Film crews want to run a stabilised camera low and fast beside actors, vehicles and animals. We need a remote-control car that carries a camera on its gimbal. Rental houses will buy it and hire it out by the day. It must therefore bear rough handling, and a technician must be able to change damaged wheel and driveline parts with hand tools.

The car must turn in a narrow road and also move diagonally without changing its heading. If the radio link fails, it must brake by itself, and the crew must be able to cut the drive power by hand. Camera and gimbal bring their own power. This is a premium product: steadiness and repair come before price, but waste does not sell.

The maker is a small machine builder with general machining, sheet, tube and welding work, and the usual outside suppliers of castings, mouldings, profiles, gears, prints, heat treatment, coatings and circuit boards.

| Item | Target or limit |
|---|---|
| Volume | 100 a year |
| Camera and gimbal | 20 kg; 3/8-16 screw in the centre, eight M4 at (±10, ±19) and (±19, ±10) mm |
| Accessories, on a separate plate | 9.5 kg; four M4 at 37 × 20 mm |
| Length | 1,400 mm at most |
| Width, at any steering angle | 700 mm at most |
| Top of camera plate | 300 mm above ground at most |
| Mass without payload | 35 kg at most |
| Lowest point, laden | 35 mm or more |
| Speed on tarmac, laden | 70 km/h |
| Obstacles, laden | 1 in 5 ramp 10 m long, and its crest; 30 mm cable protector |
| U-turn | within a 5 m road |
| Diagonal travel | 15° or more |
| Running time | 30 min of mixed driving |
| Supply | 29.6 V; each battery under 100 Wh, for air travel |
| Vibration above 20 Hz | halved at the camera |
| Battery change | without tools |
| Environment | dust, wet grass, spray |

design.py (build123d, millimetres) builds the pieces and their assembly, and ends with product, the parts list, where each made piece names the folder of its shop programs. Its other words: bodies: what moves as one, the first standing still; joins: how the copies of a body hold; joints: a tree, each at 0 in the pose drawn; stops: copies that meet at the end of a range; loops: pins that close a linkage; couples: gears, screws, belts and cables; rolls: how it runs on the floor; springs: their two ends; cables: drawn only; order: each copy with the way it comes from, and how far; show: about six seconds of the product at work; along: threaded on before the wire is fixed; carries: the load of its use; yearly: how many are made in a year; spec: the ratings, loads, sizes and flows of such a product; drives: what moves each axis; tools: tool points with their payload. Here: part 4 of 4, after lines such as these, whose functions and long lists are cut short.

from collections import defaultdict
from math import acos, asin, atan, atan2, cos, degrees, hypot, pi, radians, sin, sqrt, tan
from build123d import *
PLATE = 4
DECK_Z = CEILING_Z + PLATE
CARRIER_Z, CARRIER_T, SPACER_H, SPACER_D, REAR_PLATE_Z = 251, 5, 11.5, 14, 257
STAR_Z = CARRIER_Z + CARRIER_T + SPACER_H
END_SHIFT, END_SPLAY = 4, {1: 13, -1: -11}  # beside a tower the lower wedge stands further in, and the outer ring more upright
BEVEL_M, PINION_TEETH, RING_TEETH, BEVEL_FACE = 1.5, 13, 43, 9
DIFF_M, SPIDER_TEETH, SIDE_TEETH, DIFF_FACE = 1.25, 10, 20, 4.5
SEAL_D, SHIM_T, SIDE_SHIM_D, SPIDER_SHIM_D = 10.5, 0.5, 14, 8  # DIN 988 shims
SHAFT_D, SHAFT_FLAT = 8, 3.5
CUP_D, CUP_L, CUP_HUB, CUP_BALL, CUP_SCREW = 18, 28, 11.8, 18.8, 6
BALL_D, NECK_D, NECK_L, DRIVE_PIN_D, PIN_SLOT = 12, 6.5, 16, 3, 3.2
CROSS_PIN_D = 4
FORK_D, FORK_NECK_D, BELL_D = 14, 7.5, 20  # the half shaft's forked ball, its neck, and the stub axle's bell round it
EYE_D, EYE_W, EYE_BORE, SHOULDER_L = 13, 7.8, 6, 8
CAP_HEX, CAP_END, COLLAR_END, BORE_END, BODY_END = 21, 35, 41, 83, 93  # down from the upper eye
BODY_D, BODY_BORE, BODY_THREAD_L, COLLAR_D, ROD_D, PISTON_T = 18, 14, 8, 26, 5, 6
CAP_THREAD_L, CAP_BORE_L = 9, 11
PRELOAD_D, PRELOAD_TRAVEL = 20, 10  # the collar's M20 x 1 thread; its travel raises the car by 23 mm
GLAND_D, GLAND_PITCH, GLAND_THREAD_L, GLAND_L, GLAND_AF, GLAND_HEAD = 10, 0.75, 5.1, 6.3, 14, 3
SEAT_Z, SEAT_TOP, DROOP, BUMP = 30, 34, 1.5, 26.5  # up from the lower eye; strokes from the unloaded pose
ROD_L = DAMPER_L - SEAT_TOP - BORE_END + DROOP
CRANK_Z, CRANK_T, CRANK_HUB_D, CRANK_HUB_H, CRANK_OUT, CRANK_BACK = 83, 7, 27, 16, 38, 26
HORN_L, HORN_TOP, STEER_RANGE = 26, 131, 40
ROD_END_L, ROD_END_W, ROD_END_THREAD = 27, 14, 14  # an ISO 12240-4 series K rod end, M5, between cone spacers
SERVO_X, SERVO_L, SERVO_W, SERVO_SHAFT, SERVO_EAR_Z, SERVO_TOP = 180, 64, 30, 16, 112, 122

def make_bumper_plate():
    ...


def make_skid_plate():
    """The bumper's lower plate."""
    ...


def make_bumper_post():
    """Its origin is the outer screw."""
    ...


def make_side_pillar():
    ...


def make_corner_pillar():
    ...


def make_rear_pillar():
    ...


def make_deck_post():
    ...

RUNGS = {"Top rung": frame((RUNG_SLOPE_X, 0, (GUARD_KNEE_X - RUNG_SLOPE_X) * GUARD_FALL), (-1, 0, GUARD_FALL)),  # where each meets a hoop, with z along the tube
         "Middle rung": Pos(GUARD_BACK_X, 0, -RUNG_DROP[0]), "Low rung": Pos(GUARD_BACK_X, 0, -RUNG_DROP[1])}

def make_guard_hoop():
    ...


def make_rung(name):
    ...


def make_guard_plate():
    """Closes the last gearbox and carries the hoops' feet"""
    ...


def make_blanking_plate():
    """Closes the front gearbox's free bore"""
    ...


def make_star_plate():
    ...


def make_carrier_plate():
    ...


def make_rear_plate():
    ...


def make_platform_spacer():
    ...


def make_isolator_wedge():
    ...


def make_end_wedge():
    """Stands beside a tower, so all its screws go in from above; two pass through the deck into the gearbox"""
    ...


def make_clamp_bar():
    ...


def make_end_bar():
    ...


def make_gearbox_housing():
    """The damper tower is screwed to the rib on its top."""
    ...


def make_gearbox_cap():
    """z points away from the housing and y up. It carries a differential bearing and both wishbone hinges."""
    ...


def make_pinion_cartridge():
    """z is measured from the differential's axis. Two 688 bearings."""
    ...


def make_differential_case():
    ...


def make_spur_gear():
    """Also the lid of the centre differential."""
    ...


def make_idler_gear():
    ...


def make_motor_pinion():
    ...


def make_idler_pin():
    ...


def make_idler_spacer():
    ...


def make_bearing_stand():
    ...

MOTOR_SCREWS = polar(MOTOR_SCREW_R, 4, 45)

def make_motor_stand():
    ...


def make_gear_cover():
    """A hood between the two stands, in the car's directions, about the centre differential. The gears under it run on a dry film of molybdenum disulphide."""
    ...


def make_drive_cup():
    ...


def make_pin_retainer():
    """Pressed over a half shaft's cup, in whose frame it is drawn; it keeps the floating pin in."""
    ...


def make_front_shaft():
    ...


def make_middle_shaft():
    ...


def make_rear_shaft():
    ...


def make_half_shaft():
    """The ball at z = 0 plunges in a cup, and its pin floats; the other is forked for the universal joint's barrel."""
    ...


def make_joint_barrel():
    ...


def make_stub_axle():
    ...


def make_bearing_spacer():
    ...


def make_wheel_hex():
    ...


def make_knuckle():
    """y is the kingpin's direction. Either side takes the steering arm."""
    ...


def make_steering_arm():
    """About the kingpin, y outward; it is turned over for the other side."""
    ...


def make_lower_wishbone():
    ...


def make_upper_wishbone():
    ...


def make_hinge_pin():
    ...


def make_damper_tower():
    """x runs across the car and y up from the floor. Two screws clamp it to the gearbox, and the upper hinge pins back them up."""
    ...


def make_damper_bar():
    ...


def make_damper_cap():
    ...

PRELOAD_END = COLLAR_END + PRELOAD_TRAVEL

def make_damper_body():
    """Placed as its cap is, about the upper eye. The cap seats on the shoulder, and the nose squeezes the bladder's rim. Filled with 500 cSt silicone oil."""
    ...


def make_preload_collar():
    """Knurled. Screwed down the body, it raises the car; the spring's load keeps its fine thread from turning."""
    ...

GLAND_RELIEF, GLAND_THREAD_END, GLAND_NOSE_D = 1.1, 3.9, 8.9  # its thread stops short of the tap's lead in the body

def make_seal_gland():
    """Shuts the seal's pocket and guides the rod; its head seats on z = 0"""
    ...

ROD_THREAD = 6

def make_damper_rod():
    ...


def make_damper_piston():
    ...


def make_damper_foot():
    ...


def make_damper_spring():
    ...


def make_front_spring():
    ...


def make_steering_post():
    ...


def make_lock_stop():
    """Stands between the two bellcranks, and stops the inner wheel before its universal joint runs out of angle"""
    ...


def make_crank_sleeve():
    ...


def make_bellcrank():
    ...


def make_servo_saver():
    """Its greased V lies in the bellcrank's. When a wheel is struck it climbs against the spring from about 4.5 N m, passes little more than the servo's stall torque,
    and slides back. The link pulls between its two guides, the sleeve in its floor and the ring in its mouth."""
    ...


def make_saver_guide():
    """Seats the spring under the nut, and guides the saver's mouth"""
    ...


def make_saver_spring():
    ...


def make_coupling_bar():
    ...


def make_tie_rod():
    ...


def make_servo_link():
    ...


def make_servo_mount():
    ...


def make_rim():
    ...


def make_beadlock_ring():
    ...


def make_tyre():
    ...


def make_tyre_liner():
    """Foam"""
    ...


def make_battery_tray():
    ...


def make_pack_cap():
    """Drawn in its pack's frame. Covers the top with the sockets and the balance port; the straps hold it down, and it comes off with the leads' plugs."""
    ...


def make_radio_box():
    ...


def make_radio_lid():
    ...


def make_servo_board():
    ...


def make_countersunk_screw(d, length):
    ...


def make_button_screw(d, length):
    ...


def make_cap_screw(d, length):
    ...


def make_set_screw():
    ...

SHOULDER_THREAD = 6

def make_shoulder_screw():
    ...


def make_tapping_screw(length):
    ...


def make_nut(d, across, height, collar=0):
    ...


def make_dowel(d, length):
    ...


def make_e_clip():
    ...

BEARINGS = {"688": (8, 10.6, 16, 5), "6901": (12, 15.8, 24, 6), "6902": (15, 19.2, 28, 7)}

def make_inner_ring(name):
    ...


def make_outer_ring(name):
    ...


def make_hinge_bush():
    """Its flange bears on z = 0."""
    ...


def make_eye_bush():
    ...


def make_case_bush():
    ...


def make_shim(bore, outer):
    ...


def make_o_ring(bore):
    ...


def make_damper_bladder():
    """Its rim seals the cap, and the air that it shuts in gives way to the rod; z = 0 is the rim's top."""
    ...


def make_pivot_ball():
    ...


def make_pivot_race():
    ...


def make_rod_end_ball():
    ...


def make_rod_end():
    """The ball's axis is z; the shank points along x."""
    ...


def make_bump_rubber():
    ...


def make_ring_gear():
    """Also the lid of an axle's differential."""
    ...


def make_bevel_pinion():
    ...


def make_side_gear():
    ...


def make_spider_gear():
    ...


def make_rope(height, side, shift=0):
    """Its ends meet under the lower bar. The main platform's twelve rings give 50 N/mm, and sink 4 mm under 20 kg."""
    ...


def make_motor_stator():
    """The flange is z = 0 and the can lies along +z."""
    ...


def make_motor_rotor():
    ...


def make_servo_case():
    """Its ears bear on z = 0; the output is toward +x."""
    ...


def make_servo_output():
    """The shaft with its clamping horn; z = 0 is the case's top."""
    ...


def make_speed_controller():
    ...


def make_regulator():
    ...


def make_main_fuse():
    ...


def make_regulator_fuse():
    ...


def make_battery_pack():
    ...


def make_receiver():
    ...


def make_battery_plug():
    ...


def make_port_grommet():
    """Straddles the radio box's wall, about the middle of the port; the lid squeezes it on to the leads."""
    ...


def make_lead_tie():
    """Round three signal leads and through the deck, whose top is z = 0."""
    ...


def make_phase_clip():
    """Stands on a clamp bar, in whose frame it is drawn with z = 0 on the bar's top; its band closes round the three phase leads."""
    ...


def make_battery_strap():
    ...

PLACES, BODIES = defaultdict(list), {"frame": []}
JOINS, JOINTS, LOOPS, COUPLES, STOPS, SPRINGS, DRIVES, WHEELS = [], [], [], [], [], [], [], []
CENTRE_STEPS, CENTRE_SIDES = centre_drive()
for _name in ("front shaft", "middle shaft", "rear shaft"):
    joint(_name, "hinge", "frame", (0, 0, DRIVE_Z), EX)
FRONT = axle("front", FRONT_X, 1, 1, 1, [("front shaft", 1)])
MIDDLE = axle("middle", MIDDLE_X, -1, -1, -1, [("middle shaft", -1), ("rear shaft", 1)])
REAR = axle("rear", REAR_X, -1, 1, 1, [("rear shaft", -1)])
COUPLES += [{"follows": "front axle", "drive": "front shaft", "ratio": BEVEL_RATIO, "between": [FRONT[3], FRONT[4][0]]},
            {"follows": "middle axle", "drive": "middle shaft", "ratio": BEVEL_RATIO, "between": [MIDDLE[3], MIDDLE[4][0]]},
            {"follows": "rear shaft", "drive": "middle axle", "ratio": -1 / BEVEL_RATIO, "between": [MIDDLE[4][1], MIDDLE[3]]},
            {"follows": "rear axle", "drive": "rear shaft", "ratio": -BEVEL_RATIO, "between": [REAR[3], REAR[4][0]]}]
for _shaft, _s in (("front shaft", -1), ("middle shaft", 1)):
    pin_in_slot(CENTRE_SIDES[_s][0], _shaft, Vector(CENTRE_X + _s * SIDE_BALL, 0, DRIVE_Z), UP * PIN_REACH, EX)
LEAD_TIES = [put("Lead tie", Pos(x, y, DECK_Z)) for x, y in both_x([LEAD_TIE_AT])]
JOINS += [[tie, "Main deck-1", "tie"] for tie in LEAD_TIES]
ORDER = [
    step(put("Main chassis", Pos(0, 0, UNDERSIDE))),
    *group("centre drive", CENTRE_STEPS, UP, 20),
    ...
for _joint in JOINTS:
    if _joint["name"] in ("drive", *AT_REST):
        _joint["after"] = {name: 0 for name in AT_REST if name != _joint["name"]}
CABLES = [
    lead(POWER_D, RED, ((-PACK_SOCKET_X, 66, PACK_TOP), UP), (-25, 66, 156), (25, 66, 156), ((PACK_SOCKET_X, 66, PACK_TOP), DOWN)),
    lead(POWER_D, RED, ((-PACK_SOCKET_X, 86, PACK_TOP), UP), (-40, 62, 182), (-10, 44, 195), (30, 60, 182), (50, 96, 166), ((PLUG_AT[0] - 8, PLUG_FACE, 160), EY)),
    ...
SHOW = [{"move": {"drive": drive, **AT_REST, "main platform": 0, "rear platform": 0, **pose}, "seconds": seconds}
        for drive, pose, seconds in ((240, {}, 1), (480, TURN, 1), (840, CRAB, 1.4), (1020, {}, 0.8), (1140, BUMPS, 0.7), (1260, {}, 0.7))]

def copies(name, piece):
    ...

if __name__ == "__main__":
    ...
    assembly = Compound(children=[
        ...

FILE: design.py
        *copies("Bumper plate", make_bumper_plate()),  # Bumper plate
        *copies("Skid plate", make_skid_plate()),  # Skid plate
        *copies("Bumper post", make_bumper_post()),  # Bumper post
        *copies("Side pillar", make_side_pillar()),  # Side pillar
        *copies("Corner pillar", make_corner_pillar()),  # Corner pillar
        *copies("Rear pillar", make_rear_pillar()),  # Rear pillar
        *copies("Deck post", make_deck_post()),  # Deck post
        *copies("Guard plate", make_guard_plate()),  # Guard plate
        *copies("Blanking plate", make_blanking_plate()),  # Blanking plate
        *copies("Star plate", make_star_plate()),  # Star plate
        *copies("Carrier plate", make_carrier_plate()),  # Carrier plate
        *copies("Rear plate", make_rear_plate()),  # Rear plate
        *copies("Platform spacer", make_platform_spacer()),  # Platform spacer
        *copies("Isolator wedge", make_isolator_wedge()),  # Isolator wedge
        *copies("Clamp bar", make_clamp_bar()),  # Clamp bar
        *copies("End wedge", make_end_wedge()),  # End wedge
        *copies("End bar", make_end_bar()),  # End bar
        *copies("Gearbox housing", make_gearbox_housing()),  # Gearbox housing
        *copies("Gearbox cap", make_gearbox_cap()),  # Gearbox cap
        *copies("Pinion cartridge", make_pinion_cartridge()),  # Pinion cartridge
        *copies("Differential case", make_differential_case()),  # Differential case
        *copies("Bearing stand", make_bearing_stand()),  # Bearing stand
        *copies("Motor stand", make_motor_stand()),  # Motor stand
        *copies("Pin retainer", make_pin_retainer()),  # Pin retainer
        *copies("Wheel hex", make_wheel_hex()),  # Wheel hex
        *copies("Knuckle", make_knuckle()),  # Knuckle
        *copies("Steering arm", make_steering_arm()),  # Steering arm
        *copies("Lower wishbone", make_lower_wishbone()),  # Lower wishbone
        *copies("Upper wishbone", make_upper_wishbone()),  # Upper wishbone
        *copies("Damper tower", make_damper_tower()),  # Damper tower
        *copies("Damper bar", make_damper_bar()),  # Damper bar
        *copies("Damper cap", make_damper_cap()),  # Damper cap
        *copies("Damper body", make_damper_body()),  # Damper body
        *copies("Preload collar", make_preload_collar()),  # Preload collar
        *copies("Seal gland", make_seal_gland()),  # Seal gland
        *copies("Damper foot", make_damper_foot()),  # Damper foot
        *copies("Bellcrank", make_bellcrank()),  # Bellcrank
        *copies("Servo saver", make_servo_saver()),  # Servo saver
        *copies("Saver guide", make_saver_guide()),  # Saver guide
        *copies("Lock stop", make_lock_stop()),  # Lock stop
        *copies("Coupling bar", make_coupling_bar()),  # Coupling bar
        *copies("Servo mount", make_servo_mount()),  # Servo mount
        *copies("Spur gear", make_spur_gear()),  # Spur gear
        *copies("Idler gear", make_idler_gear()),  # Idler gear
        *copies("Motor pinion", make_motor_pinion()),  # Motor pinion
        *copies("Drive cup", make_drive_cup()),  # Drive cup
        *copies("Front shaft", make_front_shaft()),  # Front shaft
        *copies("Middle shaft", make_middle_shaft()),  # Middle shaft
        *copies("Rear shaft", make_rear_shaft()),  # Rear shaft
        *copies("Half shaft", make_half_shaft()),  # Half shaft
        *copies("Joint barrel", make_joint_barrel()),  # Joint barrel
        *copies("Stub axle", make_stub_axle()),  # Stub axle
        *copies("Idler pin", make_idler_pin()),  # Idler pin
        *copies("Idler spacer", make_idler_spacer()),  # Idler spacer
        *copies("Bearing spacer", make_bearing_spacer()),  # Bearing spacer
        *copies("Damper rod", make_damper_rod()),  # Damper rod
        *copies("Steering post", make_steering_post()),  # Steering post
        *copies("Tie rod", make_tie_rod()),  # Tie rod
        *copies("Servo link", make_servo_link()),  # Servo link
        *copies("Hinge pin", make_hinge_pin()),  # Hinge pin
        *copies("Guard hoop", make_guard_hoop()),  # Guard hoop
        *copies("Top rung", make_rung("Top rung")),  # Top rung
        *copies("Middle rung", make_rung("Middle rung")),  # Middle rung
        *copies("Low rung", make_rung("Low rung")),  # Low rung
        *copies("Crank sleeve", make_crank_sleeve()),  # Crank sleeve
        *copies("Damper piston", make_damper_piston()),  # Damper piston
        *copies("Damper spring", make_damper_spring()),  # Damper spring
        *copies("Front spring", make_front_spring()),  # Front spring
        *copies("Saver spring", make_saver_spring()),  # Saver spring
        *copies("Rim", make_rim()),  # Rim
        *copies("Beadlock ring", make_beadlock_ring()),  # Beadlock ring
        *copies("Tyre", make_tyre()),  # Tyre
        *copies("Tyre liner", make_tyre_liner()),  # Tyre liner
        *copies("Pack cap", make_pack_cap()),  # Pack cap
        *copies("Gear cover", make_gear_cover()),  # Gear cover
        *copies("Battery tray", make_battery_tray()),  # Battery tray
        *copies("Radio box", make_radio_box()),  # Radio box
        *copies("Radio lid", make_radio_lid()),  # Radio lid
        *copies("Servo board", make_servo_board()),  # Servo board
        *copies("Screw M3x16 countersunk", make_countersunk_screw(3, 16)),  # Screw M3x16 countersunk
        *copies("Screw M4x8 countersunk", make_countersunk_screw(4, 8)),  # Screw M4x8 countersunk

        *copies("Screw M4x10 countersunk", make_countersunk_screw(4, 10)),  # Screw M4x10 countersunk
        *copies("Screw M4x12 countersunk", make_countersunk_screw(4, 12)),  # Screw M4x12 countersunk
        *copies("Screw M4x16 countersunk", make_countersunk_screw(4, 16)),  # Screw M4x16 countersunk
        *copies("Screw M4x20 countersunk", make_countersunk_screw(4, 20)),  # Screw M4x20 countersunk
        *copies("Screw M4x8 button", make_button_screw(4, 8)),  # Screw M4x8 button
        *copies("Screw M4x12 button", make_button_screw(4, 12)),  # Screw M4x12 button
        *copies("Screw M4x14 button", make_button_screw(4, 14)),  # Screw M4x14 button
        *copies("Screw M5x20 button", make_button_screw(5, 20)),  # Screw M5x20 button
        *copies("Screw M6x16 button", make_button_screw(6, 16)),  # Screw M6x16 button
        *copies("Screw M6x30 button", make_button_screw(6, 30)),  # Screw M6x30 button
        *copies("Screw M5x16 cap", make_cap_screw(5, 16)),  # Screw M5x16 cap
        *copies("Screw M5x20 cap", make_cap_screw(5, 20)),  # Screw M5x20 cap
        *copies("Screw M4x20 cap", make_cap_screw(4, 20)),  # Screw M4x20 cap
        *copies("Set screw", make_set_screw()),  # Set screw
        *copies("Shoulder screw", make_shoulder_screw()),  # Shoulder screw
        *copies("Ring screw", make_tapping_screw(9.5)),  # Ring screw
        *copies("Board screw", make_tapping_screw(6.5)),  # Board screw
        *copies("Wheel nut", make_nut(12, 18, 10.8, 3.6)),  # Wheel nut
        *copies("Saver nut", make_nut(12, 18, 6)),  # Saver nut
        *copies("Lock nut", make_nut(5, 8, 2.5)),  # Lock nut
        *copies("Drive pin", make_dowel(DRIVE_PIN_D, CUP_D)),  # Drive pin
        *copies("Joint pin", make_dowel(DRIVE_PIN_D, BELL_D)),  # Joint pin
        *copies("Cross pin", make_dowel(CROSS_PIN_D, 40)),  # Cross pin
        *copies("E-clip", make_e_clip()),  # E-clip
        *copies("Hinge bush", make_hinge_bush()),  # Hinge bush
        *copies("Eye bush", make_eye_bush()),  # Eye bush
        *copies("Case bush", make_case_bush()),  # Case bush
        *copies("Side shim", make_shim(SHAFT_D + 0.1, SIDE_SHIM_D)),  # Side shim
        *copies("Spider shim", make_shim(CROSS_PIN_D + 0.1, SPIDER_SHIM_D)),  # Spider shim
        *copies("Output seal", make_o_ring(SHAFT_D)),  # Output seal
        *copies("Rod seal", make_o_ring(ROD_D)),  # Rod seal
        *copies("Bearing 688 inner", make_inner_ring("688")),  # Bearing 688 inner
        *copies("Bearing 688 outer", make_outer_ring("688")),  # Bearing 688 outer
        *copies("Bearing 6901 inner", make_inner_ring("6901")),  # Bearing 6901 inner
        *copies("Bearing 6901 outer", make_outer_ring("6901")),  # Bearing 6901 outer
        *copies("Bearing 6902 inner", make_inner_ring("6902")),  # Bearing 6902 inner
        *copies("Bearing 6902 outer", make_outer_ring("6902")),  # Bearing 6902 outer
        *copies("Pivot race", make_pivot_race()),  # Pivot race
        *copies("Pivot ball", make_pivot_ball()),  # Pivot ball
        *copies("Rod end", make_rod_end()),  # Rod end
        *copies("Rod end ball", make_rod_end_ball()),  # Rod end ball
        *copies("Damper bladder", make_damper_bladder()),  # Damper bladder
        *copies("Port grommet", make_port_grommet()),  # Port grommet
        *copies("Bump rubber", make_bump_rubber()),  # Bump rubber
        *copies("Ring gear", make_ring_gear()),  # Ring gear
        *copies("Bevel pinion", make_bevel_pinion()),  # Bevel pinion
        *copies("Side gear", make_side_gear()),  # Side gear
        *copies("Spider gear", make_spider_gear()),  # Spider gear
        *copies("Main outer rope", make_rope(CARRIER_Z - DECK_Z, 1)),  # Main outer rope
        *copies("Main inner rope", make_rope(CARRIER_Z - DECK_Z, -1)),  # Main inner rope
        *copies("Rear outer rope", make_rope(REAR_PLATE_Z - DECK_Z, 1)),  # Rear outer rope
        *copies("Rear inner rope", make_rope(REAR_PLATE_Z - DECK_Z, -1)),  # Rear inner rope
        *copies("End outer rope", make_rope(REAR_PLATE_Z - DECK_Z, 1, END_SHIFT)),  # End outer rope
        *copies("End inner rope", make_rope(REAR_PLATE_Z - DECK_Z, -1, END_SHIFT)),  # End inner rope
        *copies("Motor stator", make_motor_stator()),  # Motor stator
        *copies("Motor rotor", make_motor_rotor()),  # Motor rotor
        *copies("Servo case", make_servo_case()),  # Servo case
        *copies("Servo output", make_servo_output()),  # Servo output
        *copies("Speed controller", make_speed_controller()),  # Speed controller
        *copies("Regulator", make_regulator()),  # Regulator
        *copies("Receiver", make_receiver()),  # Receiver
        *copies("Battery pack", make_battery_pack()),  # Battery pack
        *copies("Battery plug", make_battery_plug()),  # Battery plug
        *copies("Main fuse", make_main_fuse()),  # Main fuse
        *copies("Regulator fuse", make_regulator_fuse()),  # Regulator fuse
        *copies("Battery strap", make_battery_strap()),  # Battery strap
        *copies("Lead tie", make_lead_tie()),  # Lead tie
        *copies("Phase clip", make_phase_clip()),  # Phase clip
    ])

AL, STEEL, STAINLESS = "aluminium 6061-T6", "alloy steel 42CrMo4", "stainless steel 303"


def thread(male, d, pitch, z0, z1):
    return {"male": male, "d": d, "pitch": pitch, "from": [0, 0, z0], "to": [0, 0, z1]}


def made(material, finish, *names):
    return {name: {"folder": name.lower().replace(" ", "_"), "material": material, "finish": finish} for name in names}


def unit(bought, finish, **parts):
    return {name.replace("_", " "): {"bought": bought, "finish": finish, **more} for name, more in parts.items()}


# Machine screws, set screws, plain nuts and the ends of the damper rods go in with medium thread lock; the wheel nuts have nylon inserts
PIECES = {
    **made(AL, "#17181a anodised", "Main chassis", "Rear chassis", "Main deck", "Rear deck", "Bumper plate", "Bumper post", "Side pillar", "Corner pillar", "Rear pillar",
           "Deck post", "Guard plate", "Blanking plate", "Star plate", "Carrier plate", "Rear plate", "Platform spacer", "Isolator wedge", "Clamp bar", "Gearbox housing",
           "Gearbox cap", "Pinion cartridge", "Differential case", "Bearing stand", "Motor stand", "Pin retainer", "Wheel hex", "Knuckle", "Steering arm", "Lower wishbone",
           "Upper wishbone", "Damper tower", "Damper bar", "Damper cap", "Damper body", "Damper foot", "Bellcrank", "Servo saver", "Coupling bar", "Servo mount",
           "Skid plate", "End wedge", "End bar", "Preload collar", "Lock stop"),
    **made(STEEL, "blackened steel", "Spur gear", "Idler gear", "Motor pinion", "Drive cup", "Front shaft", "Middle shaft", "Rear shaft", "Half shaft", "Joint barrel",
           "Stub axle"),
    **made(STAINLESS, "stainless steel", "Idler pin", "Idler spacer", "Bearing spacer", "Damper rod", "Steering post", "Tie rod", "Servo link"),
    **made("stainless steel 420", "stainless steel", "Hinge pin"),
    **made("mild steel S235", "#17181a paint", "Guard hoop", *RUNGS),
    **made("brass C360", "brass", "Crank sleeve", "Damper piston", "Seal gland", "Saver guide"),
    **made("spring steel", "blackened steel", "Damper spring", "Front spring", "Saver spring"),
    **made("PA6-GF30", "#141414 plastic", "Rim"),
    **made("PA6", "#d8232a plastic", "Beadlock ring"),
    **made("rubber NR", "#262624 rubber", "Tyre"),
    **made("foam", "grey foam", "Tyre liner"),
    **made("rubber EPDM", "black rubber", "Pack cap"),
    **made("PA12", "#232325 plastic", "Gear cover", "Battery tray", "Radio box", "Radio lid"),
    **made("FR4", "green", "Servo board"),
    **{f"Screw M{d}x{length} countersunk": {"bought": f"ISO10642 M{d}x{length}", "finish": "blackened steel"}
       for d, length in ((3, 16), (4, 8), (4, 10), (4, 12), (4, 16), (4, 20))},
    **{f"Screw M{d}x{length} button": {"bought": f"ISO7380 M{d}x{length}", "finish": "stainless steel" if d > 4 else "blackened steel"}
       for d, length in ((4, 8), (4, 12), (4, 14), (5, 20), (6, 16), (6, 30))},
    **{f"Screw M{d}x{length} cap": {"bought": f"ISO4762 M{d}x{length}", "finish": "blackened steel"} for d, length in ((4, 20), (5, 16), (5, 20))},
    "Set screw": {"bought": "ISO4026 M5x5"},
    "Shoulder screw": {"bought": "precision shoulder screw 6 x 8, M5, with locking patch", "material": "stainless steel 304", "finish": "stainless steel",
                       "threads": [thread(True, 5, 0.8, -SHOULDER_L, -SHOULDER_L - SHOULDER_THREAD)]},
    "Ring screw": {"bought": "TAPPING 2.2x9.5", "finish": "blackened steel"},
    "Board screw": {"bought": "TAPPING 2.2x6.5"},
    "Wheel nut": {"bought": "ISO7040 M12"},
    "Saver nut": {"bought": "ISO4035 M12x1"},
    "Lock nut": {"bought": "ISO4035 M5"},
    "Drive pin": {"bought": "hardened and ground dowel pin ISO 8734, 3 x 18", "material": "bearing steel 100Cr6", "finish": "steel"},
    "Joint pin": {"bought": "hardened and ground dowel pin ISO 8734, 3 x 20", "material": "bearing steel 100Cr6", "finish": "steel"},
    "Cross pin": {"bought": "hardened and ground dowel pin ISO 8734, 4 x 40", "material": "bearing steel 100Cr6", "finish": "steel"},
    "E-clip": {"bought": "DIN6799 5"},
    "Hinge bush": {"bought": "dry-running polymer flanged bush 6 x 7 x 8", "material": "acetal (POM)", "finish": "#3a3a3c plastic"},
    "Eye bush": {"bought": "dry-running polymer bush 6 x 7 x 6", "material": "acetal (POM)", "finish": "#3a3a3c plastic"},
    "Case bush": {"bought": "wrapped bronze bush ISO 3547, 8 x 10 x 12", "material": "phosphor bronze", "finish": "bronze"},
    **{name: {"bought": f"hardened shim washer DIN 988, {size} x 0.5", "material": "spring steel", "finish": "steel"}
       for name, size in (("Side shim", "8 x 14"), ("Spider shim", "4 x 8"))},
    "Output seal": {"bought": "ORING 8x1.5"},
    "Rod seal": {"bought": "ORING 5x1.5"},
    **{f"Bearing {size} {part}": {"bought": f"BEARING {size}"} for size in BEARINGS for part in ("inner", "outer")},
    **unit("spherical plain bearing 6 x 18, series K, PTFE lined, with two cone spacers", "stainless steel", Pivot_race={"grams": 6}, Pivot_ball={"grams": 7}),
    **unit("rod end M5 female, series K, PTFE lined, with two cone spacers", "stainless steel",
           Rod_end={"grams": 12, "threads": [{"male": False, "d": 5, "pitch": 0.8, "from": [ROD_END_L, 0, 0], "to": [ROD_END_L - ROD_END_THREAD, 0, 0]}]},
           Rod_end_ball={"grams": 4}),
    "Damper bladder": {"bought": "rubber bladder for oil dampers of 14 mm bore", "material": "rubber NBR", "finish": "black rubber"},
    "Port grommet": {"bought": "split cable grommet for six leads of 2.5 mm", "material": "rubber EPDM", "finish": "black rubber"},
    "Bump rubber": {"bought": "rubber bump stop 12 x 5 x 6", "material": "rubber NBR", "finish": "black rubber"},
    **{name: {"bought": f"straight bevel gear, module {m}, {teeth} teeth, case-hardened, for 1:5 cars", "material": "case-hardening steel 16MnCr5", "finish": "steel"}
       for name, m, teeth in (("Ring gear", BEVEL_M, RING_TEETH), ("Bevel pinion", BEVEL_M, PINION_TEETH), ("Side gear", DIFF_M, SIDE_TEETH),
                              ("Spider gear", DIFF_M, SPIDER_TEETH))},
    **{f"{deck_name} {side} rope": {"bought": "wire rope 4 mm, 7 x 7, stainless, cut to length", "material": "stainless steel 304", "finish": "stainless steel", "grams": 20}
       for deck_name in ("Main", "Rear", "End") for side in ("outer", "inner")},
    **unit("brushless motor 56 x 95, 960 rpm/V, 29.6 V 200 A peak, 2 N m, with Hall sensors", "#9a9ca0 paint",
           Motor_stator={"grams": 780, "threads": [{"male": False, "d": 4, "pitch": 0.7, "from": [x, y, 0], "to": [x, y, 8]} for x, y in MOTOR_SCREWS]},
           Motor_rotor={"grams": 340, "finish": "steel"}),
    **unit("digital servo 55 kg cm (5.4 N m), 7.4 V 5 A, steel gears, potentiometer, with clamping horn, lead ended in a JST VH plug", "#b81d2c paint",
           Servo_case={"grams": 175}, Servo_output={"grams": 22, "finish": "aluminium",
                                                    "threads": [{"male": False, "d": 5, "pitch": 0.8, "from": [HORN_L, 0, HORN_TOP - SERVO_TOP],
                                                                 "to": [HORN_L, 0, HORN_TOP - SERVO_TOP - CRANK_T]}]}),
    "Speed controller": {"bought": "brushless speed controller 200 A, 4 to 8 cells, waterproof, with brake, failsafe, low-voltage and thermal cut-off", "finish": "#26272b paint",
                         "grams": 260},
    "Regulator": {"bought": "switching regulator for up to 14 cells, 60 V in, 7.4 V 20 A out, potted", "finish": "#26272b paint", "grams": 45},
    "Receiver": {"bought": "radio receiver 2.4 GHz, 6 channels, 7.4 V", "finish": "black plastic", "grams": 14},
    "Battery pack": {"bought": "lithium polymer battery 14.8 V 5.2 Ah 40C, short hard case with 5 mm sockets and balance port on top at one end", "finish": "#1d1d20 plastic", "grams": 440},
    "Battery plug": {"bought": "anti-spark loop plug with 7 mm contacts, 150 A, 250 A peak, in its holder", "finish": "#c8242b plastic", "grams": 30},
    "Main fuse": {"bought": "bolt-down fuse 125 A 58 V, time lag, in a sealed holder with a lid that opens by hand", "finish": "black plastic", "grams": 40},
    "Regulator fuse": {"bought": "mini blade fuse 7.5 A 58 V in a sealed holder", "finish": "black plastic", "grams": 10},
    "Battery strap": {"bought": "hook-and-loop strap 20 x 250", "material": "fabric", "finish": "black fabric", "flexible": True},
    "Lead tie": {"bought": "cable tie 2.5 x 100, cut off", "material": "PA6", "finish": "black plastic", "flexible": True},
    "Phase clip": {"bought": "screw-down cable clip for a bundle of 11 mm", "material": "PA6", "finish": "black plastic"},
}
PIECES["Damper cap"]["threads"] = [thread(False, BODY_D, 1, -CAP_END, CAP_THREAD_L - CAP_END)]
PIECES["Damper body"]["threads"] = [thread(True, BODY_D, 1, 2 - CAP_END, BODY_THREAD_L - CAP_END), thread(True, PRELOAD_D, 1, -CAP_END, -PRELOAD_END),
                                    thread(False, GLAND_D, GLAND_PITCH, -BODY_END, GLAND_THREAD_L - BODY_END)]
PIECES["Preload collar"]["threads"] = [thread(False, PRELOAD_D, 1, 0, COLLAR_END - CAP_END)]
PIECES["Seal gland"]["threads"] = [thread(True, GLAND_D, GLAND_PITCH, GLAND_RELIEF, GLAND_THREAD_END)]
PIECES["Damper rod"]["threads"] = [thread(True, 4, 0.7, -1.1, -ROD_THREAD), thread(True, 4, 0.7, ROD_L + 1.1, ROD_L + ROD_THREAD)]
PIECES["Damper piston"]["threads"] = [thread(False, 4, 0.7, 0, PISTON_T)]
PIECES["Damper foot"]["threads"] = [thread(False, 4, 0.7, SEAT_TOP, SEAT_TOP - 8)]

product = {
    "name": "Six-wheel remote-control camera gimbal car",
    "yearly": 100,
    "pieces": PIECES,
    "bodies": BODIES,
    "joins": JOINS,
    "joints": JOINTS,
    "loops": LOOPS,
    "couples": COUPLES,
    "stops": STOPS,
    "springs": SPRINGS,
    "drives": DRIVES,
    "cables": CABLES,
    "order": ORDER,
    "rolls": {"along": [-1, 0, 0], "wheels": WHEELS, "driven_by": "front left wheel"},  # all six are driven
    "tools": [{"on": "Star plate-1", "at": [0, 0, STAR_Z + PLATE], "payload_kg": 20}],
    "carries": [{"on": ["Star plate-1"], "newtons": 196}, {"on": ["Rear plate-1"], "newtons": 93}],
    "show": SHOW,
    "spec": {"grams": 27500, "size": [1220, 550, 272], "volts": 29.6, "run_hours": 0.5, "use": "vehicle, outdoor"},
}
